Harbour engineers, dive contractors and fish-farm crews need to look at hulls, piers, nets and intakes without sending a diver. They need a small tethered inspection underwater ROV that two people can carry to the quay and put in the water by hand. The pilot must see ahead, up and down in the dark, find the way in murky water and put a visible mark on an object. The vehicle must go ahead, turn, rise and dive, and edge sideways along a wall. It must come up by itself if power fails. It sometimes carries a small instrument or sampler.

It plugs into an existing surface unit and tether. The tether has two 0.75 mm² cores and an earth core, and ends in a cable grip with a shackle. Crews will haul the vehicle out by it.

This is a middle-priced product: cost matters, but so does repair with ordinary tools. The maker is a small marine-equipment firm with a general machine shop, sheet-metal, plastics and printing work, electronics assembly, and outside suppliers of castings, mouldings, forgings, extrusions and coatings.

| Target | Value |
|---|---|
| Yearly volume | 60 |
| Working depth; sealing | 100 m; IP68 |
| Water | fresh and sea, up to 25 °C |
| Supply at the surface | 400 V DC, 750 W |
| Tether length | 100 m |
| Size, everything included | at most 600 × 470 × 400 mm |
| Mass in air, ballasted | at most 21 kg |
| Payload, weighed in water | 1 kg, under the middle or the bow |
| Pull ahead, standing still | at least 60 N |
| Camera's aim | at least 40° up and down |
| Hauling out by the tether | snatch of 3 g |

**Design reasoning**

**What the sea and the tether ask**

At 100 m the water presses with 1 MPa. Hauling out is the worst load on the frame: 18.9 kg × 9.81 × 3 is about 560 N. The 750 W must feed everything, and 100 m of tether has 4.7 ohm, so at full power (1.9 A) it takes 17 W of that. Data has no cores of its own and must share the power pair.

**Four thrusters, two of them leaning**

Ahead, turn and heave need two pairs. Sideways motion could have a fifth thruster, but each draws 3.3 A at 48 V, or 158 W. Five would take 792 W, more than the supply. Four take 634 W and leave 116 W for lamps, electronics and losses. So the vertical pair leans 20° outboard. Together they give 2 × 35 × cos 20° = 66 N of heave; opposed, they push sideways, and also roll the vehicle.

**An open cage of plates that weigh nothing in water**

Two side plates, a deck and a bottom plate form a cage round one pressure hull, with two floats on top. The plates are HDPE, about 4.5 litres in all, and slightly lighter than water. The same outlines in 4 mm aluminium would weigh about 2.4 kg in water and need some 3 litres more foam. A moulded fairing needs tooling that 60 a year won't repay, and it hides the parts that crews must reach.

The stern sets the width. Seen from astern, a 160 mm hull flange, two 84 mm ducts, 24 mm between flange and duct and 2 mm between duct and plate make 380 mm. Two 15 mm plates bring it to 410 mm, and the screw heads on the name strips to 417 mm.

Side plates are 15 mm thick, so that 10 mm remains under sunk M5 heads. Deck and bottom plate are 12 mm, with stainless barrel nuts in their edges, because screws that come out for service would wear threads cut in HDPE.

**A dry hull at 1 MPa**

The hull tube is 6061-T6, 148 mm outside with a 5 mm wall. Hoop stress is 1 × 74 / 5 = 15 MPa. Elastic buckling, 2.6E(t/D)^2.5 / (L/D − 0.45√(t/D)), comes near 21 MPa. A clear acrylic tube of the same wall has about 1/23 of the stiffness and would buckle near 1 MPa, so only the dome is acrylic: 1 × 54 / (2 × 4.5) = 6 MPa.

Each cap has two radial O-rings squeezed about 18%. The dome sits on a face O-ring under a screwed ring. Two straps with toggle latches hold the hull in HDPE saddles. An acetal peg in a shallow recess stops it sliding when the vehicle hangs by its tether.

**Thrusters that run dry**

A flooded motor needs no shaft seal, but silt then reaches its bearings and magnets. I choose a sealed can with two lip seals rated at 15 bar, grease between them and a hard-chromed track.

The 63.5 mm propeller has an open ring of 24.6 cm². For 35 N the jet must leave at √(35 / (1000 × 0.00246)) = 3.8 m/s, against 5.25 m/s of pitch speed at 3500 rpm. That is a plausible slip. The propeller needs about 0.32 N m and the motor is rated at 0.35 N m, too close for an estimate: the torque must be measured, and the pitch cut if it is higher.

Sea pressure on the 8 mm shaft adds 50 N to the 35 N of thrust, and a wave spring adds 45 N. The tail bearing therefore carries 130 N. The spring also exceeds the 35 N of reverse thrust, so the shaft stays seated at the surface.

Split aluminium clamps grip the cans and bolt between stainless angles on the side plates. A thruster can be changed whole.

**Getting 45 W out**

Bus converter, speed controllers and modem give off about 45 W. They sit on an 8 mm milled cold plate screwed to the wetted rear cap. Over a mean path of 60 mm, a section of 104 × 8 mm drops 45 × 0.06 / (167 × 0.000832) = 19 K. With joints I estimate 25 to 35 K over the water, so 60 °C in a 25 °C sea, where the modules bear 85 °C. A thermometer cuts thrust back above 70 °C.

**Floating level**

Closed-cell foam of 170 kg/m³, crushing at 2.4 MPa, fills vacuum-formed ASA shells. Stainless strips under the bottom plate set the trim; each weighs 0.17 kg in water and slides on a slot. With seven she displaces 19.0 litres at 18.9 kg and rises with about 1 N. Sea water takes three more. A 1 kg payload replaces six.

**Seeing and pointing**

A micro servo tilts the camera about the dome's centre. Camera and cradle weigh about 20 g, so even 10 mm off the pivot they need 0.002 N m, against 0.06 N m rated. Two lamps are aimed by hand. A 325 N disc spring at about 6 mm radius and friction 0.2 holds 0.4 N m, against under 0.1 N m from a 0.35 kg lamp 20 mm off balance. A scanning sonar stands on the deck and a laser pointer on the starboard plate.

**Making sixty a year**

Plates are routed and housings turned. Brackets are laser-cut and bent with an inside radius equal to their thickness. Propellers are investment-cast, since their twisted blades are slow to mill. Float shells are vacuum-formed with 3° of draft. The camera cradle is printed. Motors, bearings, seals, connectors, converters, sonar, dome and latches are bought, as their makers have the tooling and the ratings.

**Leads**

Twelve ports share the rear cap. Thrusters have three pins, 12 V outlets two, the sonar four, and the 400 V tether its own keyed socket, so no plug fits a socket of another voltage. Ties hold the leads along the hull, and an eye on each lamp's lead keeps its slack away from the blades.

**Putting it together and opening it again**

Thrusters, lamps and laser are built and tested first. The hull's electronics hang on the rear cap and slide into the tube as one chassis. The hull is closed and tested under vacuum, then strapped to the bottom plate. The side plates follow with their thrusters, then the deck with lamps and floats, then the leads. For service, plugs and cable ties come off first; the latches then free the hull, and jack screws push off its caps. Hex keys, spanners and side cutters do this; the keel nuts also need a pin spanner.

**Check against the brief**

- Size: met, 518 × 417 × 358 mm over nuts and screw heads, against 600 × 470 × 400 mm.
- Mass: not yet shown. A first figure from the vehicle's size is 17.3 kg; the sum with ballast is 18.9 kg, and about 19.5 kg when trimmed for sea water. The limit is 21 kg, and guards come on top; weighing settles it.
- Depth and IP68: stresses are low, even in the flat rear cap (1.24 × (74 / 14)² = 35 MPa, doubled at its holes, against 240 MPa); a pressure test is still to be done.
- Supply and tether: too close to call in steady running. Thrusters take 634 W, lamps, outlets and electronics 47 W, the tether 17 W and losses up to 45 W: 743 W out of 750 W, to be measured. All four at their 9 A peak would take about 1.7 kW, so the control board's software must hold them to 634 W together; that limit isn't in the model yet. Whether the tether's plug and the surface modem match must be asked of the buyer.
- Water temperature: to be tested at full power. On deck the cap has no water to cool it, so the running time allowed there must be worked out.
- Pull ahead: estimated at 70 N with open ducts, to be tested.
- Tilt: met, ±45° against 40°. At either end the dome ring leaves 37° beyond the centre of the view, though the edge of the deck or the bottom plate shows about 24° from it. The lamps don't follow the camera: their light at both ends, and the sonar's view in murk, aren't shown and must be tried.
- Payload: the lift is there on paper. Amidships she floats level; with the payload in the bow she hangs about 8° down. There is no ready mount: the bottom plate must get a bracket for one before release.
- Hauling out: to be proof-loaded. The U-bolt's fore leg is pulled with about 400 N, or 20 MPa, not counting bending, which must still be worked out. The deck, as a 380 mm span 147 mm wide net, bends at about 10 MPa, and HDPE yields near 25. She hangs 48° bow down.
- Sideways: only gently. Full opposed thrust makes 2 × 35 × 0.113 = 7.9 N m of roll, and the most that can right her is 18.9 × 9.81 × 0.04 = 7.4 N m. A quarter of the thrust gives 6 N sideways at about 15° of roll, and the control board's software must allow no more, which is also still to be written.
- Rising without power: estimated at only 1 N in fresh water and less in sea water. 0.1 kg more in water cancels it, so trim must be checked at each site. The tether's weight in water isn't counted and must be found out; each strip left off adds 1.7 N.
- Cost: not costed; parts must be priced for 60 a year.

Other weak spots remain. Keeping fingers and weed from the blades is missed: the ducts in the model have no guards. Before release each must get a fixed guard over both mouths that keeps fingers from the blades. The width of its slots, their distance from the blades and its fixing have still to be worked out. Guards cost thrust and add weight, so with them on the 60 N ahead must be proved and the trim set again. Two low loops of lead stand about 7 mm outside the line from the deck's stern to the side plates' heels, and could rub on a sloping wall, so they must be tied further in. Screws on HDPE need tightening again after a day, and those of the saddles hold in threads cut in HDPE, with 17 mm engaged; their pull-out load must be worked out.

design.py (build123d, millimetres) builds the pieces and their assembly, and ends with product, the parts list, where each made piece names the folder of its shop programs. Its other words: bodies: what moves as one, the first standing still; joins: how the copies of a body hold; joints: a tree, each at 0 in the pose drawn; stops: copies that meet at the end of a range; cables: drawn only; order: each copy with the way it comes from, and how far; show: about six seconds of the product at work; yearly: how many are made in a year; spec: the ratings, loads, sizes and flows of such a product; drives: what moves each axis; tools: tool points with their payload; balances: it walks, flies, swims or balances. Part 1 of 4:

FILE: design.py
"""Open-frame inspection four thrusters, tilting camera, two lamps, sonar and laser. x aft, y to starboard, z up."""

import functools
import math

from build123d import *


PORT, STARBOARD = -1, 1
SIDES = (PORT, STARBOARD)
UP, DOWN, FORE, AFT = (0, 0, 1), (0, 0, -1), (-1, 0, 0), (1, 0, 0)

# Screws: pitch, clearance hole, cap head (diameter, key), nut (across flats, height), washer (bore, outside, thickness)
PITCH = {2: 0.4, 2.5: 0.45, 3: 0.5, 4: 0.7, 5: 0.8, 6: 1, 8: 1, 10: 1}
CLEAR = {2: 2.4, 2.5: 2.9, 3: 3.4, 4: 4.5, 5: 5.5, 6: 6.6}
CAP_HEAD = {2: (3.8, 1.5), 2.5: (4.5, 2), 3: (5.5, 2.5), 4: (7, 3), 5: (8.5, 4), 6: (10, 5)}
COUNTERBORE = {3: 6, 4: 7.5, 5: 9, 6: 11}
BUTTON_HEAD, SUNK_HEAD = {3: (5.7, 1.65, 2), 4: (7.6, 2.2, 2.5), 5: (9.5, 2.75, 3)}, 6.72
NUT = {3: (5.5, 2.4, 4), 4: (7, 3.2, 5), 5: (8, 4.7, 6.2), 6: (10, 5.2, 7)}
CAP_NUT = {4: (3.2, 4.8, 6.6), 6: (4.8, 7.25, 9.5)}
WASHER = {3: (3.2, 7, 0.5), 4: (4.3, 9, 0.8), 5: (5.3, 10, 1)}
WIDE_WASHER = {4: (4.3, 12, 1), 6: (6.4, 25, 1.5)}
INSERT_D, INSERT_L = 6, 10  # M4 inside
TAP_LEAD = 2.5  # a blind fine thread is tapped so much past its fitting's tip, so that the head seats on its O-ring

# Side plates. Outlines are corners (u, v, r): r rounds the corner, a negative r chamfers it.
HALF_WIDTH, SIDE_T, SIDE_EDGE = 205, 15, 4
INNER = HALF_WIDTH - SIDE_T
SIDE_TOP, SIDE_REAR, SILL = 282, 228, 49
SIDE_OUTLINE = [(-226, 0, 13), (SIDE_REAR, 0, 13), (SIDE_REAR, 180, 26), (191, 180, 10), (191, 251, 15), (SIDE_REAR, 251, 15),
                (SIDE_REAR, SIDE_TOP, 15), (53, SIDE_TOP, 14), (53, 196, 44), (-20, 196, 30), (-53, SIDE_TOP, 20),
                (-202, SIDE_TOP, 22), (-88, 106, 45), (-226, 53, 12)]
SIDE_WINDOWS = [
    [(-136, 231, 28), (-74, 133, 9), (-20, 158, 17), (-50, 196, 50), (-78, 267, 28)],
    [(82, 179, 14), (165, 179, 15), (165, 249, 15), (82, 249, 15)],
    [(-100, SILL, 10), (189, SILL, 37), (189, 127, 37), (102, 127, 70), (26, 147, 150), (-58, 119, 170), (-100, 80, 26)],
    [(-186, SILL, 5), (-108.5, SILL, 7), (-108.5, 83, 6)]]
STERN_HOLE, STERN_HOLE_D = (196, 149), 37
STRIP_AT, STRIP_SIZE, STRIP_T, STRIP_PITCH = (136, 266.5), (108, 24), 1.5, 90

# Bottom plate, deck, keel, saddles and ballast
PLATE_T, PLATE_EDGE, PLATE_REAR = 12, 3, 212
FLOOR_Z, DECK_Z = 31, 254
FLOOR_TOP, DECK_TOP = FLOOR_Z + PLATE_T, DECK_Z + PLATE_T
FLOOR_SCREWS, DECK_SCREWS = (-199, -3, 197), (-162, -66, 70, 197)
BARREL_D, BARREL_Y = 18, 177
BARREL_FLOOR, BARREL_SLOT, TONGUE_PLAY = 2, (16, 6), 0.3  # a nut stands on the floor of its seat, and its tongue in a slot there lines up its thread
SPARE_HOLES, SPARE_HOLE_D = [(46.5, 182), (63, 182), (196, 73), (196, 91)], 4
FLOOR_FRONT, FLOOR_BAY, FLOOR_BAY_R = -220, -232, 80
SPINE, RAIL = 25, 160
FLOOR_WINDOWS = [
    [(-190, 110, 15), (-130, 110, 15), (-130, SPINE, 15), (-62, SPINE, 15), (-62, RAIL, 15), (-190, RAIL, 15)],
    [(-36, SPINE, 15), (78, SPINE, 15), (78, RAIL, 15), (-36, RAIL, 15)],
    [(101, SPINE, 15), (185, SPINE, 15), (185, RAIL, 15), (101, RAIL, 15)]]
BUMPER_X, BUMPER_HALF = 280, 100  # the deck's stern stands out past the ducts, the plugs and their leads, and meets a wall first
FAIRLEAD_X, FAIRLEAD, FAIRLEAD_R = 243, (30, 100), 12  # a hand-hold, through which the tether's slack tail drops to its connector
# The tether's cable grip is shackled to a U-bolt between the floats, above and ahead of the aft ducts; the vehicle is hauled out by it.
TETHER_EYE_X, EYE_PITCH, EYE_RISE, EYE_LEG, EYE_PLATE = 185, 32, 16, 25, (56, 18, 2)
DECK_HALF = [(-160, 29, 26), (-118, 35, 7), (-186, 84, 60), (-238, 84, 26), (-238, INNER, 48), (-52, INNER, 8), (-52, 98, 50),
             (52, 98, 50), (52, INNER, 8), (PLATE_REAR, INNER, 10), (BUMPER_X, BUMPER_HALF, 40)]
DECK_GRIP = [(-224, 96, 15), (-190, 96, 15), (-190, 177, 8), (-224, 177, 25)]
DECK_CABLE_HOLE, DECK_CABLE_D = (-70, 0), 20
TIE_MOUNT, TIE_PEG, TIE_BASE, TIE_W = (-203, -133), 5, 2.5, 3.6
MOUNT_SIZE, MOUNT_BRIDGE, SPARE_D = (9, 4.5), (4, 1.5), 8
# Each lamp's lead runs through an eye, which gives it slack for the lamp's swing and too little to reach the vertical thruster's blades.
GUIDE_R, DECK_GUIDE, CAN_GUIDE, GUIDE_REACH = 4.5, (-50, 100), (305, -70), 30  # under the deck to starboard, on the motor can to port
KEEL_X, KEEL_W, KEEL_T, KEEL_SCREWS, KEEL_HEAD = (-145, PLATE_REAR), 54, 28, (-124, 190), 10.5
KEEL_NUT_D, KEEL_NUT_T, KEEL_NUT_BOSS, KEEL_NUT_PINS = 36, 4, 14, 26
KEEL_POCKET = 26  # for a penny washer
SADDLE_X, SADDLE_T, SADDLE_HALF, SADDLE_H, SADDLE_SCREW, SADDLE_SILL = (-48.5, 89.5), 15, 84, 70, 78, 7
SADDLE_WINDOW = [(28, SADDLE_SILL, 4.5), (72, SADDLE_SILL, 4.5), (72, 58, 4.5), (54, 28, 50), (28, 17.5, 4.5)]
LATCH_Z, LATCH_SCREWS, LATCH_BAR, LATCH_BASE, LATCH_WIRE = 97, (-6.5, 2.5), (41, -1), (13, 22, 1.2), 2.5
HOOK_TOP, HOOK_W, HOOK_LIP, STRAP_RING = 17.5, 8, 4, (18.5, 16)  # to starboard each strap ends in a ring, which comes off its hook once the latch is open
STRAP_W, STRAP_T, HULL_TIE = 14, 1.5, (7.6, 1.3)
# A plain peg, pressed through the rear saddle, stands on the bottom plate and keeps the hull from sliding and rolling: 100 N at a snatch of 3 g, about 11 MPa on its nose.
PEG_RISE, PEG_RECESS, PEG_HOLE, PEG_PRESS, PEG_NOSE = 2, (6.5, 2.3), 8, 0.1, (6, 2.5)  # of acetal, so that no other metal touches the tube's wall
BALLAST_SCREWS, BALLAST_Y = (-121, 146), 174.5
BALLAST_STUD_L = 50  # takes none to four strips
TRIM_L, TRIM_W, TRIM_T, TRIM_END, TRIM_SLIDE = 170, 30, 5, 40, 45  # a strip weighs 0.17 kg in water, and slides on its slot toward bow or stern
# With seven strips, boards and leads she weighs 18.9 kg and displaces 19.0 litres: level within 2 degrees, and 1 N light in fresh water, so that she rises when the power fails.
# Sea water takes three more strips. A payload of 1 kg takes the place of six, and the last goes aft to port: she is level with it amidships, 8 degrees bow down with it in the bow.
TRIM_LAYERS = {PORT: (2, 2), STARBOARD: (2, 1)}  # fore and aft, for fresh water; more to port, against the laser

# Floats, from the deck's top; the plan is that of the starboard one
FLOAT_H, FLOAT_STEP, FLOAT_WALL, FLOAT_DRAFT, FLOAT_SHOULDER = 84, 17, 2, 3, 55
FLOAT_GAP, FLOAT_EASE = 0.2, 0.6  # the glue line, and more round the sides for the shell's scatter
FLOAT_X, FLOAT_Y, FLOAT_BAY_X, FLOAT_BAY_Y = (-174, 209), (38, 192), (-56, 51), 96
FLOAT_NOSE_R, FLOAT_TAIL_R, FLOAT_CORNER_R, FLOAT_BAY_R, FLOAT_EDGE = 95, 44, 15, 50, 10
FLOAT_FADES = {15: 0.91, 30: 0.69, 45: 0.37, 60: 0.1, 75: 0, 82: 0, 88: 0, 90: 0}  # share of the nose and tail radii, by angle up the shoulder
FLOAT_STUDS, FLOAT_STUD_Y, DISH_R, DISH_DEPTH = (-76, 101), 104, (14, 17.5), 6

# Pressure hull. Its turned pieces have z outward, from the joint between tube and cap.
HULL_Z, HULL_FRONT, HULL_REAR = 139, -109, 170
HULL_L = HULL_REAR - HULL_FRONT
HULL_R, COLLAR_R, FLANGE_R, FRONT_COLLAR, REAR_COLLAR = 74, 78, 80, 36, 20
HULL_BORE_R, HULL_LEAD_IN, SPIGOT_L, SPIGOT_BORE_R = 69, (1.3, 6), 19, 62
HULL_CORD, HULL_GROOVE, HULL_GROOVES = 3, (4, 2.4), (8.5, 14.5)
FRONT_FLANGE, REAR_FLANGE, REAR_WALL, RING_T, RING_BORE_R, CAP_BORE_R = 8, 10, 14, 9, 52.5, 50
HULL_PCD = 147
RING_SCREWS, CAP_SCREWS, JACK_HOLES = range(5, 360, 60), (110, 20, 200, 290), (155, 335)  # from port, over the top
REAR_SCREWS, REAR_JACKS = range(0, 360, 60), (30, 210)
DOME_R, DOME_WALL, DOME_BACK, DOME_FLANGE_R, DOME_FLANGE_T = 54, 4.5, 9, 61, 5
DOME_GROOVE_R = 55
PORT_PCD, PORT_PITCH, PORT_HOLE, SENSOR_AT = 100, 38, 10.2, (30, 24)  # room for fingers and a spanner at each plug
LOW_PORTS = ("starboard lamp", "port lamp", "port aft", "port vertical", "starboard vertical", "starboard aft", "laser", "spare")
PORTS = {"tether": (0, 0), "depth": (SENSOR_AT[0], 90 - SENSOR_AT[1]), "vent": (SENSOR_AT[0], 90 + SENSOR_AT[1]), "sonar": (PORT_PCD / 2, 90),
         **{name: (PORT_PCD / 2, 270 + (k - 3.5) * PORT_PITCH) for k, name in enumerate(LOW_PORTS)}}  # radius, and angle from starboard over the top
# Ties round the hull, as x and radius
HULL_TIES = [(-21, HULL_R), (40, HULL_R), (155, COLLAR_R)]
LEAD_D = {**dict.fromkeys(LOW_PORTS, 6), "laser": 5, "sonar": 3.5, "spare": SPARE_D}
TIED_LEADS = [{"starboard lamp": 56},
              {"spare": 12, "sonar": 38, "starboard lamp": 56, "port lamp": 228, "laser": 345},
              {"spare": 12, "sonar": 66, "starboard lamp": 122, "port lamp": 189, "port aft": 199, "port vertical": 236, "starboard vertical": 304,
               "starboard aft": 341, "laser": 351}]  # under each tie, in turn from starboard over the top
BOND_WASHER, BOND_SINK = (3.2, 5.5, 0.45), 3.5  # serrated, under the hull's screws, and the depth of their counterbores
EARTH_AT, EARTH_TAG = (-27, 19), (0.8, 5, 8)  # thickness, and the wire's place from the screw
PLUG_L, PLUG_R, PLUG_THREAD, PLUG_CORD, PLUG_GROOVE = 48, 9, 20, 1.5, (2, 1.15)
SHORT_THREAD, PLUG_WAY = 10, 9  # of the connectors in lamps and laser, and the room ahead of them for their leads' slack
ANODE_D, ANODE_T, ANODE_SLEEVE = 16, 8, (CLEAR[3], 6.4, 5)  # the screw bears on the sleeve, and stays tight as the zinc wastes
SPIGOT_R = HULL_BORE_R - 0.04  # f7 in the H8 bore

# Thrusters: z runs from the motor through the duct, from the duct's inlet.
CANT, VERTICAL_AT, AFT_AT, AFT_CLOCK = 20, (8, 153.4, 229.7), (185, 146, 139), 37
DUCT_L, DUCT_R, DUCT_EXIT_R, DUCT_BORE_R = 50, 42.8, 34.6, 33
ARM_Z, ARM_W, ARMS = (5, 13), 6, (90, 210, 330)
CAN_R, CAN_Z, CAN_PCD, CAN_SCREWS = 22.5, (-76, -8), 40, (30, 150, 270)
NOSE_BORE_R, TAIL_BORE_R, NECK_R, NOSE_FLANGE, TAIL_FLANGE, CAP_SPIGOT = 16, 17, 15, 5, 9, 8
CAN_CORD, CAN_GROOVE, CAN_GROOVE_AT, CAN_LEAD_IN, CAP_PLAY = 2, (2.7, 1.6), 4.5, (0.7, 2), 0.02
STACK_Z, WINDING, MOTOR_GAP_R, AIR_GAP = (-48, -22), 4, 10, 0.4
SHAFT_R, SHAFT_BODY_R, SHAFT_END, SHAFT_THREAD, PIN_Z, PIN_D, PIN_L, PIN_SINK = 4, 5, 38, 12, 15.5, 2.5, 14, 3.3
BEARING_R, BEARING_W, NOSE_BEARING, TAIL_BEARING, SEAL_W = 8, 5, -11, -61, 7  # 688 bearings, 8 x 16 x 7 seal
SEAL_BACKING = (10, 15.9, 1.2)  # between the two seals of a shaft, in a room packed with grease
LEAD_R, LEAD_ANGLE, ELBOW_H, ELBOW_L = 12.2, 90, 9, 26
BOSS_R, BOSS_TOP = 10, -50  # the tail bearing's boss shuts the shaft off from the room for the motor's plug and leads
MOTOR_PLUG, MOTOR_PLUG_AT = (4.5, 12, 10), (13, 200)
TEST_ANGLE, TAIL_ANODE_ANGLE, TAIL_THREAD = 340, 200, 6  # each can is tried under vacuum at its test screw
HUB_R, HUB_Z, CONE_TOP, CONE_R = 15, (14, 34), 54, 9.5
SHORT_CONE_TOP = 43  # the aft thrusters' screws stay inside their ducts, clear of a wall astern
BLADES, BLADE_R, BLADE_Z, BLADE_PITCH, BLADE_W = 3, 31.75, (17, 31), 90, 4.5  # about 35 N at 3500 rpm and 0.32 N m
CLAMP_R, LUG_T, SLIT, PINCH_AT, EAR, CLAMP_Z = 28, 12, 1.5, 31, (37, 8), (-53, -28)
PINCH_SEAT = 8  # a spot face seats the pinch screw's head flat beside the ear's root
RELIEF_R, RELIEF_AT = 4.5, (30, 10)  # reliefs at the root of a vertical clamp's lug let its angles lie flat
ANGLE_T, ANGLE_FOOT, ANGLE_WEB, ANGLE_HOLE, ANGLE_BOLT, ANGLE_PITCH = 2, 18.5, 20.5, 9.5, 14.5, 15
VERTICAL_MOUNT, AFT_MOUNT = (VERTICAL_AT[0], 179), (134.5, 152)

# Lamps: z along the beam, from the pivot
LAMP_AT, LAMP_TOE, LAMP_SWING = (-152.5, 138.5, 211), 10, 30
LAMP_R, LAMP_REAR, LAMP_FACE, BEZEL_R, BEZEL_Z, BEZEL_THREAD = 16, -22, 18, 19.5, (11.5, 26), 34
LAMP_GLASS, LED_POCKET, LED_SCREWS, LED_THREAD, LAMP_GROOVE_R = (30, 3), (21, 4.5), 14, 4, 13.1
LED_WAY, LED_WAY_ANGLE, LED_SOCKET = (3, 2), 270, (4.5, 2.6, 1.5)  # the wires pass under the LED's board and a notch in its rim to a socket on its face
LED_D, LED_PAD_T = 20, 0.25  # an insulating pad parts the LED's aluminium board from the stainless body, and passes its 7 W with a drop of 5 K
LAMP_WAY, LAMP_ROOM_END = 6, 8
DISC_SPRING, DISC_FITTED = (5.2, 10, 0.5, 0.75), 0.56  # bore, outside, thickness and free height; pressed so far, it holds the lamp's aim with 325 N
STUD_SUNK, STUD_THREAD, STUD_RUN_OUT = 5.5, 6.8, 2  # the hole stops short of the connector's
LAMP_CLAMP_R, CLAMP_W, LAMP_FLAT, LAMP_EAR, LAMP_PINCH = 21, 20, 23, (33, 12), 27
STOP_R, STOP_PIN, STOP_TRACK = 11, (4, 6), (4.3, 3.5)  # a pin in the bracket runs in the lamp clamp's arc, and keys the laser's
HANGER_W, HANGER_T, HANGER_TIP, HANGER_FOOT, HANGER_HOLES, HANGER_PIVOT = 16, 3, 8, 46, (18, 38), 5.3
HANGER_DROP = DECK_Z - LAMP_AT[2]

# Laser, sonar and spare lead
LASER_AT, LASER_DIP, LASER_R, LASER_Z = (-92, INNER - HANGER_DROP, 111), 6, 13, (-28, 72)
LASER_THREAD, LASER_MOUTH, LASER_GLASS, LASER_RING_T, LASER_MODULE = 22, 12, (20, 3), 6, (12, 40)
LASER_WEEP, LASER_WEEP_Z = 1.5, 67
LASER_CLAMP_R, LASER_BASE, LASER_EAR, LASER_PINCH = 17.5, (24, 15), (27, 10), 21
SONAR_AT, SONAR_PCD, SONAR_PLUG_Z, SONAR_PLUG_X = (-129, 0), 24, 21, 44
INLINE_R, INLINE_L = 10.5, 75
INLINE_AT = (-98, -59, FLOOR_TOP + SADDLE_SILL + TIE_BASE + INLINE_R)

# Inside the hull, about its axis
TRAY_T, TRAY_TOP, TRAY_HALF, TRAY_X = 3, -22, 52, (-88, 24)
# Bus converter, speed controllers and modem lie on a cold plate, and its foot on the wetted rear cap, all on thermal paste.
# At 750 W the modules give off 45 W, and their bases stand 25 to 35 K over the water: 60 C in a sea of 25, where they bear 85.
COLD_T, COLD_X, COLD_NECK, COLD_END = 8, (2, 145), 31, HULL_REAR + REAR_FLANGE - REAR_WALL
FOOT_T, FOOT_TOP, FOOT_SCREWS, FOOT_THREAD = 15, -10, [(y, -15) for y in (-25, -11, 11, 25)], 7  # the foot stays under the tether connector's nut
LAP_SCREWS = [(x, s * 38) for x in (7, 19) for s in SIDES]  # the tray lies in a rebate of the cold plate's two prongs
CABLE_WINDOW, GROMMET = (15, 40), (0.8, 3)  # between the prongs, behind the tray; wall and lip of the strip on the tray's edge
THERMOMETER_AT, THERMOMETER = (32, 43), (7, 14, 3)
PIVOT_X, TILT = HULL_FRONT - FRONT_FLANGE + DOME_BACK, 45
CHEEK_W, SERVO_CHEEK, BUSH_CHEEK = 22, (30.5, 24), (-20, 9)  # inner face and top
SERVO_CASE, SERVO_AXIS, SERVO_HOLES, HORN_TOP, HORN_L = (22.8, 12.2), 6.1, (-19.2, 8.6), 15, 11  # 13 g servo
CRADLE_HALF, CRADLE_ARM, CAMERA_SIZE, CAMERA_BACK, CAMERA_HOLES = 17, 3.5, 26, -7, 21
CAMERA_SOCKET, RIBBON_SLOT = (15.5, 4, 2.5), (17, 6)  # for a 22-pin CSI ribbon, 11.5 wide
RUNNER_X, RUNNER_T, RUNNER_SCREWS, RUNNER_HALF = -76, 10, 38, 46
BOARD_T, LOW_POST, HIGH_POST = 1.6, 6, 20
STACK_X, STACK_HOLES, CONTROL_SIZE = -30, (58, 49), (84, 80)  # Raspberry Pi hole pattern
POWER_X, POWER_SIZE, POWER_HOLES = 74, (62, 88), (54, 80)
POWER_SOCKETS = {"bus": (24, 0), "converter": (-25, -14), "modem": (-25, -1), "sense": (-25, 10), "port vertical": (-9, -38), "port aft": (13, -38),
                 "starboard vertical": (-9, 38), "starboard aft": (13, 38)}
BUS_PINS, OUTLET_PINS = 7.2, 5  # pitch of the XT60 and XT30 plugs
INLET_X, INLET_SIZE, INLET_HOLES, BUS_SIZE = 126, (40, 102), (32, 94), (86, 36, 13)  # the inlet board stands over the bus converter
INLET_SOCKETS = {"tether": (0, -19), "modem": (0, -45), "bus": (0, 40)}
CONTROL_SOCKETS = {"port lamp": (37, -31), "starboard lamp": (37, -20), "sonar": (37, -8.5), "sense": (37, 2), "depth": (37, 12), "spare": (37, 23),
                   "laser": (37, 32), "port vertical": (6, -35), "port aft": (18, -35), "starboard vertical": (6, 35), "starboard aft": (18, 35),
                   "converter": (-14, -33), "computer": (-14, 35), "servo": (-37, 12), "leak": (-37, -12)}
MODEM_X, MODEM_SIZE = 76, (52, 30, 14)
ESC_AT, ESC_SIZE = [(x, s * 30) for x in (57, 117) for s in SIDES], (42, 22, 9)
CONVERTER_X, CONVERTER_SIZE = -20, (58, 37, 13)
MODULE_TAB = 4  # from a module's case to its screws
PROBE_Z, PROBE_SIZE, DRYER_AT, DRYER_SIZE = -58, (24, 12, 3), (-30, 38), (60, 24, 8)


# ---------------------------------------------------------------- sketches and holes

HANGING = (Align.CENTER, Align.CENTER, Align.MAX)
STANDING = (Align.CENTER, Align.CENTER, Align.MIN)


def outline(corners, plane=Plane.XY):
    """A closed sketch through corners (u, v) or (u, v, r)."""
    points, radii = [], []
    for before, corner, after in zip(corners[-1:] + corners[:-1], corners, corners[1:] + corners[:1]):
        here, r = Vector(corner[:2]), corner[2] if len(corner) > 2 else 0
        ends = [here + (Vector(p[:2]) - here).normalized() * -r for p in (before, after)] if r < 0 else [here]
        points += ends
        radii += [max(r, 0)] * len(ends)
    with BuildSketch(plane, mode=Mode.PRIVATE) as sketch:
        with BuildLine():
            FilletPolyline(points, radius=radii, close=True) if any(radii) else Polyline(points, close=True)
        make_face()
    return sketch.sketch


def turned(profile, mode=Mode.ADD):
    """Revolves corners (r, z) about z."""
    revolve(outline(profile, Plane.XZ), Axis.Z, mode=mode)


def mirrored(corners, axis=1):
    return [tuple(-v if i == axis else v for i, v in enumerate(c)) for c in reversed(corners)]


def polar(r, angle):
    return r * math.cos(math.radians(angle)), r * math.sin(math.radians(angle))


def ring(pcd, angles, z=0):
    return [(*polar(pcd / 2, a), z) for a in angles]


def seat(at, way=UP, x_dir=None):
    """The place at a point, with z along way."""
    return Plane(at, x_dir=x_dir, z_dir=way).location


def bore(d, depth):
    Cylinder(d / 2, depth, align=HANGING, mode=Mode.SUBTRACT)


def drilled(d, depth):
    bore(d, depth)
    with Locations((0, 0, -depth)):
        Cone(0, d / 2, 0.3 * d, align=HANGING, mode=Mode.SUBTRACT)


def tapped(d, depth, run_out=3):
    """A blind thread, drilled so many pitches deeper."""
    bore(d, depth)
    drilled(d - PITCH[d], depth + run_out * PITCH[d])


def counterbored(d, depth, sink=0):
    bore(CLEAR[d], depth)
    bore(COUNTERBORE[d], sink or d)


def round_faces(part, radius):
    """Rounds both rims of a plate."""
    levels = part.edges().group_by(Axis.Z)
    fillet(levels[0] + levels[-1], radius)


def groove(r, z, size):
    """Corners of an O-ring groove in a spigot of radius r, toward +z."""
    width, depth = size
    return [(r, z - width / 2), (r - depth, z - width / 2), (r - depth, z + width / 2), (r, z + width / 2)]


def pair(pitch):
    return -pitch / 2, pitch / 2


def grid(size):
    return [(x, y) for x in pair(size[0]) for y in pair(size[1])]


def angle_rows(rows):
    return [(k - (rows - 1) / 2) * ANGLE_PITCH for k in range(rows)]


def mount_holes(mount, rows):
    return [(mount[0] + s * (LUG_T / 2 + ANGLE_HOLE), mount[1] + z) for s in SIDES for z in angle_rows(rows)]


# ---------------------------------------------------------------- frame

FRAME_HOLES = [(x, FLOOR_Z + PLATE_T / 2) for x in FLOOR_SCREWS] + [(x, DECK_Z + PLATE_T / 2) for x in DECK_SCREWS]
MOUNT_HOLES = mount_holes(VERTICAL_MOUNT, 2) + mount_holes(AFT_MOUNT, 3)
STRIP_HOLES = [(STRIP_AT[0] + x, STRIP_AT[1]) for x in pair(STRIP_PITCH)]


@functools.cache
def side_blank():
    with BuildPart() as plate:
        with BuildSketch():
            add(outline(SIDE_OUTLINE))
            for window in SIDE_WINDOWS:
                add(outline(window), mode=Mode.SUBTRACT)
            with Locations(STERN_HOLE):
                Circle(STERN_HOLE_D / 2, mode=Mode.SUBTRACT)
        extrude(amount=SIDE_T)
        round_faces(plate, SIDE_EDGE)
    return plate.part


def side_plate(face, way, small_holes):
    with BuildPart() as plate:
        add(side_blank())
        for d, holes in ((5, FRAME_HOLES), (4, small_holes)):
            with Locations([seat((*p, face), way) for p in holes]):
                counterbored(d, SIDE_T)
        with Locations([(*p, SIDE_T) for p in STRIP_HOLES]):
            bore(4, SIDE_T)
    return plate.part


def make_port_side_plate():
    return side_plate(SIDE_T, UP, MOUNT_HOLES)


def make_starboard_side_plate():
    return side_plate(0, DOWN, MOUNT_HOLES + LASER_SCREWS)


def make_name_strip():
    with BuildPart() as strip:
        with BuildSketch():
            RectangleRounded(*STRIP_SIZE, 5)
            with GridLocations(STRIP_PITCH, 0, 2, 1):
                Circle(CLEAR[4] / 2, mode=Mode.SUBTRACT)
        extrude(amount=STRIP_T)
    return strip.part


def both_sides(xs, y):
    return [(x, s * y) for s in SIDES for x in xs]


def barrel_slots(points, play=0):
    with BuildSketch(mode=Mode.PRIVATE) as slots:
        with Locations(points):
            SlotOverall(*(v - play for v in BARREL_SLOT), rotation=90)
    return slots.sketch


def barrel_joints(xs):
    """Seats for barrel nuts, and holes for their screws through the plate's edges."""
    with Locations([(*p, PLATE_T) for p in both_sides(xs, BARREL_Y)]):
        bore(BARREL_D, PLATE_T - BARREL_FLOOR)
    extrude(barrel_slots(both_sides(xs, BARREL_Y)), BARREL_FLOOR, dir=UP, mode=Mode.SUBTRACT)
    with Locations([seat((x, s * INNER, PLATE_T / 2), (0, s, 0)) for s in SIDES for x in xs]):
        bore(CLEAR[5], INNER - BARREL_Y)


def make_bottom_plate():
    with BuildPart() as plate:
        with BuildSketch() as plan:
            with Locations(((FLOOR_FRONT + PLATE_REAR) / 2, 0)):
                RectangleRounded(PLATE_REAR - FLOOR_FRONT, 2 * INNER, 6)
            with Locations((FLOOR_BAY, 0)):
                Circle(FLOOR_BAY_R, mode=Mode.SUBTRACT)
            fillet([v for v in plan.vertices().group_by(Axis.X)[0] if abs(v.Y) < FLOOR_BAY_R], 10)
            for window in FLOOR_WINDOWS:
                add([outline(window), outline(mirrored(window))], mode=Mode.SUBTRACT)
        extrude(amount=PLATE_T)
        round_faces(plate, PLATE_EDGE)
        barrel_joints(FLOOR_SCREWS)
        for d, holes in ((4, both_sides(BALLAST_SCREWS, BALLAST_Y)), (5, both_sides(SADDLE_X, SADDLE_SCREW))):
            with Locations([(*p, PLATE_T) for p in holes]):
                bore(CLEAR[d], PLATE_T)
        with Locations([(x, 0, PLATE_T) for x in KEEL_SCREWS]):
            bore(KEEL_NUT_D + 0.4, KEEL_NUT_T)
            bore(KEEL_NUT_BOSS + 0.4, PLATE_T)
        with Locations((*TIE_MOUNT, PLATE_T)):
            bore(TIE_PEG, PLATE_T)
        with Locations([(*p, PLATE_T) for p in SPARE_HOLES + mirrored(SPARE_HOLES)]):
            bore(SPARE_HOLE_D, PLATE_T)
    return plate.part


def lamp_pivot(side):
    """x points out to the bracket, y up."""
    out = Vector(-math.sin(math.radians(LAMP_TOE)), side * math.cos(math.radians(LAMP_TOE)), 0)
    return seat((LAMP_AT[0], side * LAMP_AT[1], LAMP_AT[2]), out.cross(Vector(UP)), out)


HANGER_SCREWS = [tuple((lamp_pivot(s) * Pos(LAMP_FLAT - d, 0, 0)).position)[:2] for s in SIDES for d in HANGER_HOLES]
LASER_PIVOT = Pos(LASER_AT) * Rot(0, 90 - LASER_DIP, 0)  # x points down to the bracket, y to the side plate
LASER_SCREWS = [tuple((LASER_PIVOT * Pos(LASER_BASE[0] - d, 0, 0)).position)[::2] for d in HANGER_HOLES]
SONAR_SCREWS = [(SONAR_AT[0] + x, y) for x, y, _ in ring(SONAR_PCD, (0, 120, 240))]
EYE_LEGS = [(TETHER_EYE_X + x, 0) for x in pair(EYE_PITCH)]


def make_deck():
    with BuildPart() as deck:
        with BuildSketch():
            add(outline(mirrored(DECK_HALF) + DECK_HALF))
            add([outline(DECK_GRIP), outline(mirrored(DECK_GRIP))], mode=Mode.SUBTRACT)
            with Locations(DECK_CABLE_HOLE):
                Circle(DECK_CABLE_D / 2, mode=Mode.SUBTRACT)
            with Locations((FAIRLEAD_X, 0)):
                RectangleRounded(*FAIRLEAD, FAIRLEAD_R, mode=Mode.SUBTRACT)
        extrude(amount=PLATE_T)
        round_faces(deck, PLATE_EDGE)
        barrel_joints(DECK_SCREWS)
        for d, holes in ((6, both_sides(FLOAT_STUDS, FLOAT_STUD_Y) + EYE_LEGS), (3, SONAR_SCREWS)):
            with Locations([(*p, PLATE_T) for p in holes]):
                bore(CLEAR[d], PLATE_T)
        with Locations([(*p, PLATE_T) for p in HANGER_SCREWS]):
            counterbored(4, PLATE_T)
        with Locations((*DECK_GUIDE, PLATE_T)):
            bore(TIE_PEG, PLATE_T)
    return deck.part


def make_tether_eye():
    """An M6 U-bolt whose welded plate lies on the deck."""
    length, width, t = EYE_PLATE
    with BuildPart() as eye:
        with BuildLine(Plane.XZ) as rod:
            Line((EYE_PITCH / 2, -EYE_LEG), (EYE_PITCH / 2, EYE_RISE))
            CenterArc((0, EYE_RISE), EYE_PITCH / 2, 0, 180)
            Line((-EYE_PITCH / 2, EYE_RISE), (-EYE_PITCH / 2, -EYE_LEG))
        with BuildSketch(Plane(rod.wire() @ 0, z_dir=rod.wire() % 0)):
            Circle(3)
        sweep()
        with BuildSketch():
            SlotOverall(length, width)
        extrude(amount=t)
    return eye.part


BARREL_PROFILE = [(0, 0), (BARREL_D / 2 - 0.1, 0, -BARREL_FLOOR - 0.4), (BARREL_D / 2 - 0.1, PLATE_T, -0.3), (0, PLATE_T)]


def make_barrel_nut():
    with BuildPart() as nut:
        turned(BARREL_PROFILE)
        with BuildSketch():
            Circle(BARREL_D / 2)
            add(barrel_slots([(0, 0)], TONGUE_PLAY), mode=Mode.SUBTRACT)
        extrude(amount=BARREL_FLOOR, mode=Mode.SUBTRACT)
        with Locations(seat((0, BARREL_D / 2, PLATE_T / 2), (0, 1, 0))):
            bore(5, BARREL_D)
    return nut.part


KEEL_NUT_PROFILE = [(3, 1 - PLATE_T), (KEEL_NUT_BOSS / 2, 1 - PLATE_T, -0.5), (KEEL_NUT_BOSS / 2, -KEEL_NUT_T),
                    (KEEL_NUT_D / 2, -KEEL_NUT_T, -0.5), (KEEL_NUT_D / 2, 0, -0.3), (3, 0)]


def make_keel_nut():
    with BuildPart() as nut:
        turned(KEEL_NUT_PROFILE)
        with GridLocations(KEEL_NUT_PINS, 0, 2, 1):
            bore(3, KEEL_NUT_T)  # for a pin spanner
    return nut.part


def make_keel():
    with BuildPart() as keel:
        with BuildSketch():
            with Locations((sum(KEEL_X) / 2, 0)):
                RectangleRounded(KEEL_X[1] - KEEL_X[0], KEEL_W, 5)
        extrude(amount=KEEL_T)
        with Locations([seat((x, 0, 0), DOWN) for x in KEEL_SCREWS]):
            bore(CLEAR[6], KEEL_T)
            bore(KEEL_POCKET, KEEL_HEAD)
    return keel.part


def make_trim_strip():
    """About the end of its slot."""
    with BuildPart() as strip:
        with BuildSketch():
            with Locations((TRIM_L / 2 - TRIM_END, 0)):
                RectangleRounded(TRIM_L, TRIM_W, 3)
            SlotCenterPoint((TRIM_SLIDE / 2, 0), (0, 0), CLEAR[5], mode=Mode.SUBTRACT)
        extrude(amount=-TRIM_T)
    return strip.part


SADDLE_SEAT = HULL_Z - HULL_R - FLOOR_TOP
SADDLE_THREADS = ([(seat((s * SADDLE_SCREW, 0, 0), (0, -1, 0)), 5, 20) for s in SIDES]
                  + [(seat((s * SADDLE_HALF, LATCH_Z - FLOOR_TOP + v, 0), (s, 0, 0)), INSERT_D, INSERT_L + 0.5) for s in SIDES for v in LATCH_SCREWS])
SADDLE_RUN_OUT = 2
SADDLE_PEG = seat((INLINE_AT[1], 0, 0), (0, -1, 0))  # for a push-mount tie
SADDLE_FOOT = seat((0, 0, 0), (0, -1, 0))
PEG_R, PEG_L = (PEG_HOLE + PEG_PRESS) / 2, SADDLE_SEAT + PEG_RISE
PEG_PROFILE = [(0, 0), (PEG_R, 0, -0.8), (PEG_R, PEG_L - PEG_NOSE[1], -0.3), (PEG_NOSE[0] / 2, PEG_L - PEG_NOSE[1]), (PEG_NOSE[0] / 2, PEG_L, -0.5), (0, PEG_L)]


def make_saddle():
    with BuildPart() as saddle:
        with BuildSketch():
            add(outline([(-SADDLE_HALF, 0), (SADDLE_HALF, 0), (SADDLE_HALF, SADDLE_H, 3), (-SADDLE_HALF, SADDLE_H, 3)]))
            with Locations((0, HULL_Z - FLOOR_TOP)):
                Circle(HULL_R, mode=Mode.SUBTRACT)
            add([outline(SADDLE_WINDOW), outline(mirrored(SADDLE_WINDOW, 0))], mode=Mode.SUBTRACT)
        extrude(amount=SADDLE_T / 2, both=True)
        for place, d, depth in SADDLE_THREADS:
            with Locations(place):
                tapped(d, depth, SADDLE_RUN_OUT)
        with Locations(SADDLE_PEG):
            bore(TIE_PEG, SADDLE_SILL)
        with Locations(SADDLE_FOOT):
            bore(PEG_HOLE, PEG_L)
    return saddle.part


def make_hull_peg():
    with BuildPart() as peg:
        turned(PEG_PROFILE)
    return peg.part


# ---------------------------------------------------------------- floats

def float_section(z, lean, fade, inset):
    """The float's plan at height z, where its sides have leant in so far, set in by inset."""
    k = lean + inset
    nose, tail, corner = (FLOAT_CORNER_R + (r - FLOAT_CORNER_R) * fade - inset for r in (FLOAT_NOSE_R, FLOAT_TAIL_R, FLOAT_CORNER_R))
    (x0, x1), (y0, y1) = ((a + k, b - k) for a, b in (FLOAT_X, FLOAT_Y))
    return outline([(x0, y0, nose), (x1, y0, tail), (x1, y1, corner), (x0, y1, corner)], Plane.XY.offset(z))


def float_bay(z, lean, inset):
    """The bay for the vertical thruster at height z."""
    k, r, far = lean + inset, FLOAT_BAY_R + inset, FLOAT_Y[1] + 20
    left, right = FLOAT_BAY_X[0] - k, FLOAT_BAY_X[1] + k
    return outline([(left, far), (left, FLOAT_BAY_Y - k, r), (right, FLOAT_BAY_Y - k, r), (right, far)], Plane.XY.offset(z))


@functools.cache
def float_form(side, inset, ease=0):
    """The float's outside, or a surface inset from it, and by ease more in plan."""
    if side == PORT:
        return float_form(STARBOARD, inset, ease).mirror(Plane.XZ)
    slope, spring, top = math.tan(math.radians(FLOAT_DRAFT)), FLOAT_H - FLOAT_SHOULDER, FLOAT_H - inset
    stations = [(z, z * slope + ease, 1, inset) for z in (-spring, -spring / 2, 0, spring / 2, spring)]
    for angle, fade in FLOAT_FADES.items():
        (out, up), (set_in, set_down) = polar(FLOAT_SHOULDER, angle), polar(inset, angle)
        stations.append((spring + up - set_down, (spring + up) * slope + FLOAT_SHOULDER - out + ease, fade, set_in))
    floor, wider = top - DISH_DEPTH, inset / 2 + ease
    dish = [(0, floor), (DISH_R[0] + wider, floor, 2 + inset), (DISH_R[1] + wider, top + 0.05, 5 - inset), (2 * DISH_R[0], top + 0.05), (0, top + 5)]
    with BuildPart() as form:
        loft([float_section(*station) for station in stations])
        loft([float_bay(z, z * slope + ease, inset) for z in (-spring, FLOAT_H + 5)], mode=Mode.SUBTRACT)
        split(bisect_by=Plane.XY)
        walls = [f for f in form.faces() if max(abs(v.X) for v in f.vertices()) < FLOAT_BAY_X[1] + 20]
        rim = [e for f in walls for e in f.edges() if e.center().Z > 1 and sum(e in w.edges() for w in walls) == 1]
        fillet(rim, FLOAT_EDGE - inset)
        with Locations([(x, FLOAT_STUD_Y) for x in FLOAT_STUDS]):
            add(Solid.revolve(outline(dish, Plane.XZ).face(), 360, Axis.Z), mode=Mode.SUBTRACT)
    return form.part


def float_studs(side):
    return [(x, side * FLOAT_STUD_Y, FLOAT_H) for x in FLOAT_STUDS]


def float_shell(side):
    with BuildPart() as shell:
        add(float_form(side, 0))
        add(float_form(side, FLOAT_WALL), mode=Mode.SUBTRACT)
        split(bisect_by=Plane.XY.offset(FLOAT_STEP))
        with Locations(float_studs(side)):
            bore(8, 2 * DISH_DEPTH)
    return shell.part


def float_core(side):
    """Closed-cell rigid foam, sealed all over; only its lowest band stands out of the shell."""
    with BuildPart() as core:
        add(float_form(side, FLOAT_WALL + FLOAT_GAP, FLOAT_EASE))
        with Locations(float_studs(side)):
            bore(8, FLOAT_H)
    return core.part


def make_port_float_shell():
    return float_shell(PORT)


def make_starboard_float_shell():
    return float_shell(STARBOARD)


def make_port_float_core():
    return float_core(PORT)


def make_starboard_float_core():
    return float_core(STARBOARD)


# ---------------------------------------------------------------- pressure hull

COLLAR_SLOPE = COLLAR_R - HULL_R
HULL_MOUTH_R = HULL_BORE_R + HULL_LEAD_IN[0]
HULL_PROFILE = [(HULL_BORE_R, HULL_LEAD_IN[1] - HULL_L), (HULL_MOUTH_R, -HULL_L), (COLLAR_R, -HULL_L, -0.5), (COLLAR_R, REAR_COLLAR - HULL_L),
                (HULL_R, REAR_COLLAR + COLLAR_SLOPE - HULL_L), (HULL_R, -FRONT_COLLAR - COLLAR_SLOPE), (COLLAR_R, -FRONT_COLLAR),
                (COLLAR_R, 0, -0.5), (HULL_MOUTH_R, 0), (HULL_BORE_R, -HULL_LEAD_IN[1])]
HULL_THREAD = 14  # the caps' screws reach 12.5 to 13, and so take hold 1.5 or more before the first O-ring meets the lead-in
PEG_SEAT = (0, -HULL_R, HULL_FRONT - SADDLE_X[1])


def make_hull_tube():
    with BuildPart() as tube:
        turned(HULL_PROFILE)
        with Locations(ring(HULL_PCD, CAP_SCREWS) + [seat(p, DOWN) for p in ring(HULL_PCD, REAR_SCREWS, -HULL_L)]):
            tapped(3, HULL_THREAD)
        with Locations(seat(PEG_SEAT, (0, -1, 0))):
            bore(*PEG_RECESS)
    return tube.part


HULL_SPIGOT = [(SPIGOT_BORE_R, -SPIGOT_L, -0.5), (SPIGOT_R, -SPIGOT_L, -1),
               *(c for z in reversed(HULL_GROOVES) for c in groove(SPIGOT_R, -z, HULL_GROOVE)), (SPIGOT_R, 0), (FLANGE_R, 0, -0.4)]
FRONT_CAP_PROFILE = HULL_SPIGOT + [(FLANGE_R, FRONT_FLANGE, -0.4), (CAP_BORE_R, FRONT_FLANGE, -0.5), (CAP_BORE_R, FRONT_FLANGE - 1.5),
                                   (CAP_BORE_R + 3, 0, -0.5), (SPIGOT_BORE_R, 0, 1)]
REAR_CAP_PROFILE = HULL_SPIGOT + [(FLANGE_R, REAR_FLANGE, -1), (0, REAR_FLANGE), (0, REAR_FLANGE - REAR_WALL), (SPIGOT_BORE_R, REAR_FLANGE - REAR_WALL, 1)]
RING_PROFILE = [(DOME_FLANGE_R + 0.4, 0, -0.4), (FLANGE_R, 0, -0.4), (FLANGE_R, RING_T, -0.6), (RING_BORE_R, RING_T, -0.4),
                (RING_BORE_R, DOME_FLANGE_T), (DOME_FLANGE_R + 0.4, DOME_FLANGE_T)]


def face_groove(r, z, size):
    turned([(r - size[0] / 2, z), (r - size[0] / 2, z - size[1]), (r + size[0] / 2, z - size[1]), (r + size[0] / 2, z)], Mode.SUBTRACT)


def make_front_cap():
    with BuildPart() as cap:
        turned(FRONT_CAP_PROFILE)
        face_groove(DOME_GROOVE_R, FRONT_FLANGE, HULL_GROOVE)
        for d, angles in ((3, RING_SCREWS), (CLEAR[3], CAP_SCREWS), (4, JACK_HOLES)):
            with Locations(ring(HULL_PCD, angles, FRONT_FLANGE)):
                bore(d, FRONT_FLANGE)
    return cap.part


def make_dome_ring():
    with BuildPart() as flange:
        turned(RING_PROFILE)
        with Locations(ring(HULL_PCD, RING_SCREWS, RING_T)):
            counterbored(3, RING_T, BOND_SINK)
        for d, angles in ((CLEAR[3], CAP_SCREWS), (CLEAR[4], JACK_HOLES)):
            with Locations(ring(HULL_PCD, angles, RING_T)):
                bore(d, RING_T)
    return flange.part


PORT_HOLES, CAP_FLOOR = {name: polar(*at) for name, at in PORTS.items()}, REAR_FLANGE - REAR_WALL


def make_rear_cap():
    with BuildPart() as cap:
        turned(REAR_CAP_PROFILE)
        with Locations(ring(HULL_PCD, REAR_SCREWS, REAR_FLANGE)):
            counterbored(3, REAR_FLANGE, BOND_SINK)
        with Locations(ring(HULL_PCD, REAR_JACKS, REAR_FLANGE)):
            bore(4, REAR_FLANGE)
        with Locations([(*p, REAR_FLANGE) for p in PORT_HOLES.values()]):
            bore(PORT_HOLE, REAR_WALL)
        with Locations([seat((*p, CAP_FLOOR), DOWN) for p in FOOT_SCREWS + [EARTH_AT]]):
            tapped(3, FOOT_THREAD)
    return cap.part


def make_dome():
    with BuildPart() as dome:
        with Locations((0, 0, -DOME_BACK)):
            Sphere(DOME_R)
        Cylinder(DOME_FLANGE_R, DOME_FLANGE_T, align=STANDING)
        with Locations((0, 0, -DOME_BACK)):
            Sphere(DOME_R - DOME_WALL, mode=Mode.SUBTRACT)
        split(bisect_by=Plane.XY)
    return dome.part


def make_anode():
    with BuildPart() as anode:
        turned([(ANODE_SLEEVE[1] / 2, 0), (ANODE_D / 2, 0, -0.5), (ANODE_D / 2, ANODE_T, 1.5), (ANODE_SLEEVE[1] / 2, ANODE_T)])
    return anode.part


def head_groove(d):
    """For an O-ring under a fitting's head, round its thread."""
    face_groove((d + PLUG_GROOVE[0]) / 2, PLUG_GROOVE[1], PLUG_GROOVE)


def bulkhead_fitting(profile, length=PLUG_THREAD):
    """M10 x 1 shank for a 10.2 hole, hexagon, and a round body."""
    with BuildPart() as fitting:
        turned([(0, -length), (5, -length, -0.6), (5, 0), *profile])
        with BuildSketch():
            RegularPolygon(8, 6, major_radius=False)
        extrude(amount=4)
        head_groove(10)
    return fitting.part


def make_bulkhead_connector(length=PLUG_THREAD):
    return bulkhead_fitting([(7, 0), (7, 6), (PLUG_R, 6, -0.5), (PLUG_R, PLUG_L - 4, 4), (4.2, PLUG_L), (0, PLUG_L)], length)


def make_tether_connector():
    return bulkhead_fitting([(7, 0), (7, 26), (8.5, 26, -0.5), (8.5, 44, 3), (4, 48), (4, 52, 1), (0, 52)])


def make_depth_sensor():
    return bulkhead_fitting([(7, 0), (7, 9, -1), (1.5, 9), (1.5, 6), (0, 6)])


def make_vent_plug():
    return bulkhead_fitting([(5, 6), (7, 6, -0.5), (7, 15, -1), (0, 15)])


def make_earth_tag():
    """A ring terminal whose barrel is bent up."""
    t, reach, height = EARTH_TAG
    with BuildPart() as tag:
        with BuildSketch():
            Circle(3)
            SlotCenterPoint((reach / 2, 0), (0, 0), 3)
            Circle(1.6, mode=Mode.SUBTRACT)
        extrude(amount=t)
        with Locations((reach, 0)):
            Cylinder(1.6, height, align=STANDING)
    return tag.part


# ---------------------------------------------------------------- thrusters

CAN_PROFILE = [(TAIL_BORE_R, CAN_Z[0] + CAN_LEAD_IN[1]), (TAIL_BORE_R + CAN_LEAD_IN[0], CAN_Z[0]), (CAN_R, CAN_Z[0], -0.3), (CAN_R, CAN_Z[1], -0.3),
               (NOSE_BORE_R + CAN_LEAD_IN[0], CAN_Z[1]), (NOSE_BORE_R, CAN_Z[1] - CAN_LEAD_IN[1]), (NOSE_BORE_R, STACK_Z[1]), (TAIL_BORE_R, STACK_Z[1])]
CAN_THREAD, ARM_THREAD, SEAT_LAND = 8, 9, 6.5
NOSE_END, NOSE_TOP, TAIL_END, TAIL_TOP = CAN_Z[1] - CAP_SPIGOT, CAN_Z[1] + NOSE_FLANGE, CAN_Z[0] - TAIL_FLANGE, CAN_Z[0] + CAP_SPIGOT
# Seats 16 H7 for the 688 bearings. A spring in the nose holds the shaft against the tail's shoulder, which takes thrust ahead and the sea's pressure.
SPRING_T, TAIL_RELIEF = 1.6, 0.8
SPRING_SEAT = NOSE_BEARING + BEARING_W + SPRING_T
# The outer seal keeps out the sea and its silt; the inner one runs in clean grease, and takes over if the outer one wears.
OUTER_SEAL = ARM_Z[1] - SEAL_W
INNER_SEAL = OUTER_SEAL - SEAL_BACKING[2] - SEAL_W
NOSE_PROFILE = [(BEARING_R, NOSE_END, -0.5), (NOSE_BORE_R - CAP_PLAY, NOSE_END, -0.6), *groove(NOSE_BORE_R - CAP_PLAY, CAN_Z[1] - CAN_GROOVE_AT, CAN_GROOVE),
                (NOSE_BORE_R - CAP_PLAY, CAN_Z[1]), (CAN_R, CAN_Z[1], -0.3), (CAN_R, NOSE_TOP), (NECK_R, NOSE_TOP), (NECK_R, ARM_Z[0]),
                (DUCT_BORE_R - 0.05, ARM_Z[0]), (DUCT_BORE_R - 0.05, ARM_Z[1], -0.6), (BEARING_R, ARM_Z[1], -0.5), (BEARING_R, INNER_SEAL),
                (SEAT_LAND, INNER_SEAL), (SEAT_LAND, SPRING_SEAT), (BEARING_R, SPRING_SEAT)]

TAIL_PROFILE = [(0, TAIL_END), (CAN_R, TAIL_END, -0.3), (CAN_R, CAN_Z[0], -0.3), (TAIL_BORE_R - CAP_PLAY, CAN_Z[0]),
                *groove(TAIL_BORE_R - CAP_PLAY, CAN_Z[0] + CAN_GROOVE_AT, CAN_GROOVE), (TAIL_BORE_R - CAP_PLAY, TAIL_TOP, -0.6),
                (BOSS_R, TAIL_TOP), (BOSS_R, BOSS_TOP, -0.5), (BEARING_R, BOSS_TOP, -0.5),
                (BEARING_R, TAIL_BEARING), (SEAT_LAND, TAIL_BEARING), (SEAT_LAND, TAIL_BEARING - TAIL_RELIEF), (0, TAIL_BEARING - TAIL_RELIEF)]
CHROME = 0.025  # hard chrome, about 65 HRC, on the seals' track
JOURNAL_R, SEAL_TRACK_R = SHAFT_R + 0.002, SHAFT_R - 0.015 - CHROME  # 8 k5 under the bearings, which pass freely over the plated track
DUCT_PROFILE = [(DUCT_BORE_R, 0, 4.8), (DUCT_R, 0, 3.8), (DUCT_EXIT_R, DUCT_L, 0.6), (DUCT_BORE_R, DUCT_L, 0.6)]
DUCT_SCREW_Z, DUCT_HEAD_R = sum(ARM_Z) / 2, 41
PIN_SLOT = (PIN_L + 4, PIN_D + 0.4, PIN_Z + PIN_D / 2 - HUB_Z[0])


def radial(r, angles, z):
    return [seat((*polar(r, a), z), (*polar(1, a), 0)) for a in angles]


def make_motor_can():
    with BuildPart() as can:
        turned(CAN_PROFILE)
        with Locations(ring(CAN_PCD, CAN_SCREWS, CAN_Z[1]) + [seat(p, DOWN) for p in ring(CAN_PCD, CAN_SCREWS, CAN_Z[0])]):
            tapped(2.5, CAN_THREAD)
    return can.part


def spider():
    """The nose cap's three arms, in plan."""
    with BuildSketch(Plane.XY.offset(ARM_Z[0]), mode=Mode.PRIVATE) as plan:
        Circle(NECK_R)
        with PolarLocations(0, len(ARMS), ARMS[0]):
            Rectangle(DUCT_R, ARM_W, align=(Align.MIN, Align.CENTER))
        fillet([v for v in plan.vertices() if abs(math.hypot(v.X, v.Y) - NECK_R) < 0.01 and
                min(abs(math.degrees(math.atan2(v.Y, v.X)) % 360 - a) for a in ARMS) < 15], 3.5)
    return plan.sketch


def make_nose_cap():
    with BuildPart() as cap:
        turned(NOSE_PROFILE)
        with BuildSketch(Plane.XY.offset(ARM_Z[0])):
            Circle(DUCT_BORE_R + 1)
            add(spider().moved(Pos(0, 0, -ARM_Z[0])), mode=Mode.SUBTRACT)
        extrude(amount=ARM_Z[1] - ARM_Z[0], mode=Mode.SUBTRACT)
        with Locations(ring(CAN_PCD, CAN_SCREWS, NOSE_TOP)):
            bore(CLEAR[2.5], NOSE_FLANGE)
        with Locations(radial(DUCT_BORE_R, ARMS, DUCT_SCREW_Z)):
            tapped(3, ARM_THREAD)
    return cap.part


LEAD_HOLE, ELBOW_THREAD, ELBOW_RUN_OUT = 4, 5, 2
LEAD_BUSH = (3, LEAD_HOLE + 0.4, 9)  # before it is squeezed; it keeps the motor's leads off the edges of their hole
TEST_AT, TAIL_ANODE_AT = polar(LEAD_R, TEST_ANGLE), polar(CAN_R - ANODE_D / 2, TAIL_ANODE_ANGLE)


def make_tail_cap():
    with BuildPart() as cap:
        turned(TAIL_PROFILE)
        with Locations(ring(CAN_PCD, CAN_SCREWS, CAN_Z[0])):
            bore(CLEAR[2.5], TAIL_FLANGE)
        with Locations(seat((*polar(LEAD_R, LEAD_ANGLE), TAIL_END), DOWN)):
            tapped(8, ELBOW_THREAD + TAP_LEAD, ELBOW_RUN_OUT)
            bore(LEAD_HOLE, TAIL_TOP - TAIL_END)
        with Locations([seat((*p, TAIL_END), DOWN) for p in (TEST_AT, TAIL_ANODE_AT)]):
            tapped(3, TAIL_THREAD)
        with Locations(seat((*TEST_AT, TAIL_END), DOWN)):
            bore(3 - PITCH[3], TAIL_TOP - TAIL_END)
    return cap.part


def shaft_profile(stock=0):
    """stock is left for grinding."""
    journal, track, shoulder = JOURNAL_R + stock, SEAL_TRACK_R + stock, TAIL_BEARING + BEARING_W
    return [(0, TAIL_BEARING), (journal, TAIL_BEARING, -0.4), (journal, shoulder), (SHAFT_BODY_R, shoulder, -0.3), (SHAFT_BODY_R, STACK_Z[1]),
            (SHAFT_BODY_R + 1, STACK_Z[1]), (SHAFT_BODY_R + 1, STACK_Z[1] + 3), (SHAFT_BODY_R, STACK_Z[1] + 4), (SHAFT_BODY_R, NOSE_BEARING),
            (journal, NOSE_BEARING), (journal, SPRING_SEAT - 1), (track, SPRING_SEAT), (track, SHAFT_END - 1.5), (SHAFT_R - 0.6, SHAFT_END), (0, SHAFT_END)]


PIN_MOUTHS = radial(SEAL_TRACK_R, (0, 180), PIN_Z)  # countersunk, so that the seals' lips pass unharmed


def make_propeller_shaft():
    with BuildPart() as shaft:
        turned(shaft_profile())
        with Locations((0, 0, SHAFT_END)):
            tapped(4, SHAFT_THREAD)
        with Locations(PIN_MOUTHS):
            bore(PIN_D, SHAFT_R)
            Cone(0, PIN_SINK / 2, PIN_SINK / 2, align=HANGING, mode=Mode.SUBTRACT)
    return shaft.part


BLADE_SWEEP = 360 * (BLADE_Z[1] - BLADE_Z[0]) / BLADE_PITCH


def propeller(hand, bore_d=2 * SHAFT_R):
    """Wide-tipped blades of constant pitch; hand is 1 for a right-hand screw."""
    low, rise = BLADE_Z[0] - 5, BLADE_Z[1] - BLADE_Z[0] + 10
    root = Rectangle(BLADE_R - HUB_R + 4, BLADE_W, align=(Align.MIN, Align.CENTER)).moved(Rot(0, 0, -hand * 360 * 5 / BLADE_PITCH) * Pos(HUB_R - 3, 0, low))
    twist = Solid.extrude_linear_with_rotation(root.face(), (0, 0, low), (0, 0, rise), hand * 360 * rise / BLADE_PITCH)
    with BuildSketch() as plan:
        Circle(BLADE_R)
        add(outline([(0, 0), *(polar(2 * BLADE_R, hand * a) for a in (0, BLADE_SWEEP))]), mode=Mode.INTERSECT)
        fillet([v for v in plan.vertices() if math.hypot(v.X, v.Y) > HUB_R], 6)
    blade = twist & Solid.extrude(plan.face(), (0, 0, HUB_Z[1] + 5))
    with BuildPart() as screw:
        with Locations((0, 0, HUB_Z[0])):
            Cylinder(HUB_R, HUB_Z[1] - HUB_Z[0], align=STANDING, rotation=(0, 0, -25 * hand))
        with PolarLocations(0, BLADES):
            add(blade)
        on_hub = [e for e in screw.edges() if all(abs(math.hypot(*tuple(e @ t)[:2]) - HUB_R) < 0.01 for t in (0, 0.5, 1))]
        fillet([e for e in on_hub if HUB_Z[0] + 0.1 < (e @ 0).Z < HUB_Z[1] - 0.1], 0.8)
        with Locations((0, 0, HUB_Z[1])):
            bore(bore_d, HUB_Z[1] - HUB_Z[0])
        with BuildSketch(Plane.XY.offset(HUB_Z[0])):
            SlotOverall(*PIN_SLOT[:2])
        extrude(amount=PIN_SLOT[2], mode=Mode.SUBTRACT)
    return screw.part


def make_right_propeller():
    return propeller(1)


def make_left_propeller():
    return propeller(-1)


def cone_profile(top):
    tip_r = HUB_R - (HUB_R - CONE_R) * (top - HUB_Z[1]) / (CONE_TOP - HUB_Z[1])
    return [(SHAFT_R + 0.05, HUB_Z[1], -0.5), (HUB_R, HUB_Z[1]), (tip_r, top, 1), (CLEAR[4] / 2, top), (CLEAR[4] / 2, SHAFT_END + 0.5), (SHAFT_R + 0.05, SHAFT_END + 0.5)]


def tail_cone(top):
    with BuildPart() as cone:
        turned(cone_profile(top))
    return cone.part


def make_tail_cone():
    return tail_cone(CONE_TOP)


def make_short_tail_cone():
    return tail_cone(SHORT_CONE_TOP)


def make_duct():
    with BuildPart() as duct:
        turned(DUCT_PROFILE)
        with Locations(radial(DUCT_R, ARMS, DUCT_SCREW_Z)):
            bore(CLEAR[3], DUCT_R - DUCT_BORE_R + 1)
            mouth = SUNK_HEAD / 2 + DUCT_R - DUCT_HEAD_R
            Cone(0, mouth, mouth, align=HANGING, mode=Mode.SUBTRACT)
    return duct.part


def thruster_place(side, vertical):
    """x points out to the side plate, z through the duct."""
    if vertical:
        lean, rise = math.sin(math.radians(CANT)), math.cos(math.radians(CANT))
        return seat((VERTICAL_AT[0], side * VERTICAL_AT[1], VERTICAL_AT[2]), (0, side * lean, rise), (0, side * rise, -lean))
    return seat((AFT_AT[0], side * AFT_AT[1], AFT_AT[2]), AFT, (0, side, 0))


VERTICAL_BOLTS = [tuple((thruster_place(PORT, True).inverse() * Pos(VERTICAL_AT[0], ANGLE_BOLT - INNER, VERTICAL_MOUNT[1] + z)).position)[::2]
                  for z in angle_rows(2)]
AFT_RISE, AFT_REACH = AFT_MOUNT[1] - AFT_AT[2], INNER - AFT_AT[1]
AFT_BOLTS = [(AFT_REACH - ANGLE_BOLT, AFT_RISE + z) for z in pair(2 * ANGLE_PITCH)]


def clamp_plan(lug):
    """A ring round the motor can, with a lug toward +x and ears toward -x."""
    with BuildSketch(mode=Mode.PRIVATE) as plan:
        Circle(CLAMP_R)
        add([outline(lug), outline([(0, EAR[1]), (-EAR[0], EAR[1], 2), (-EAR[0], -EAR[1], 2), (0, -EAR[1])])])
        fillet([v for v in plan.vertices() if abs(math.hypot(v.X, v.Y) - CLAMP_R) < 0.01], 4.5)
        Circle(CAN_R + 0.05, mode=Mode.SUBTRACT)  # room for the anodising
    return plan.sketch
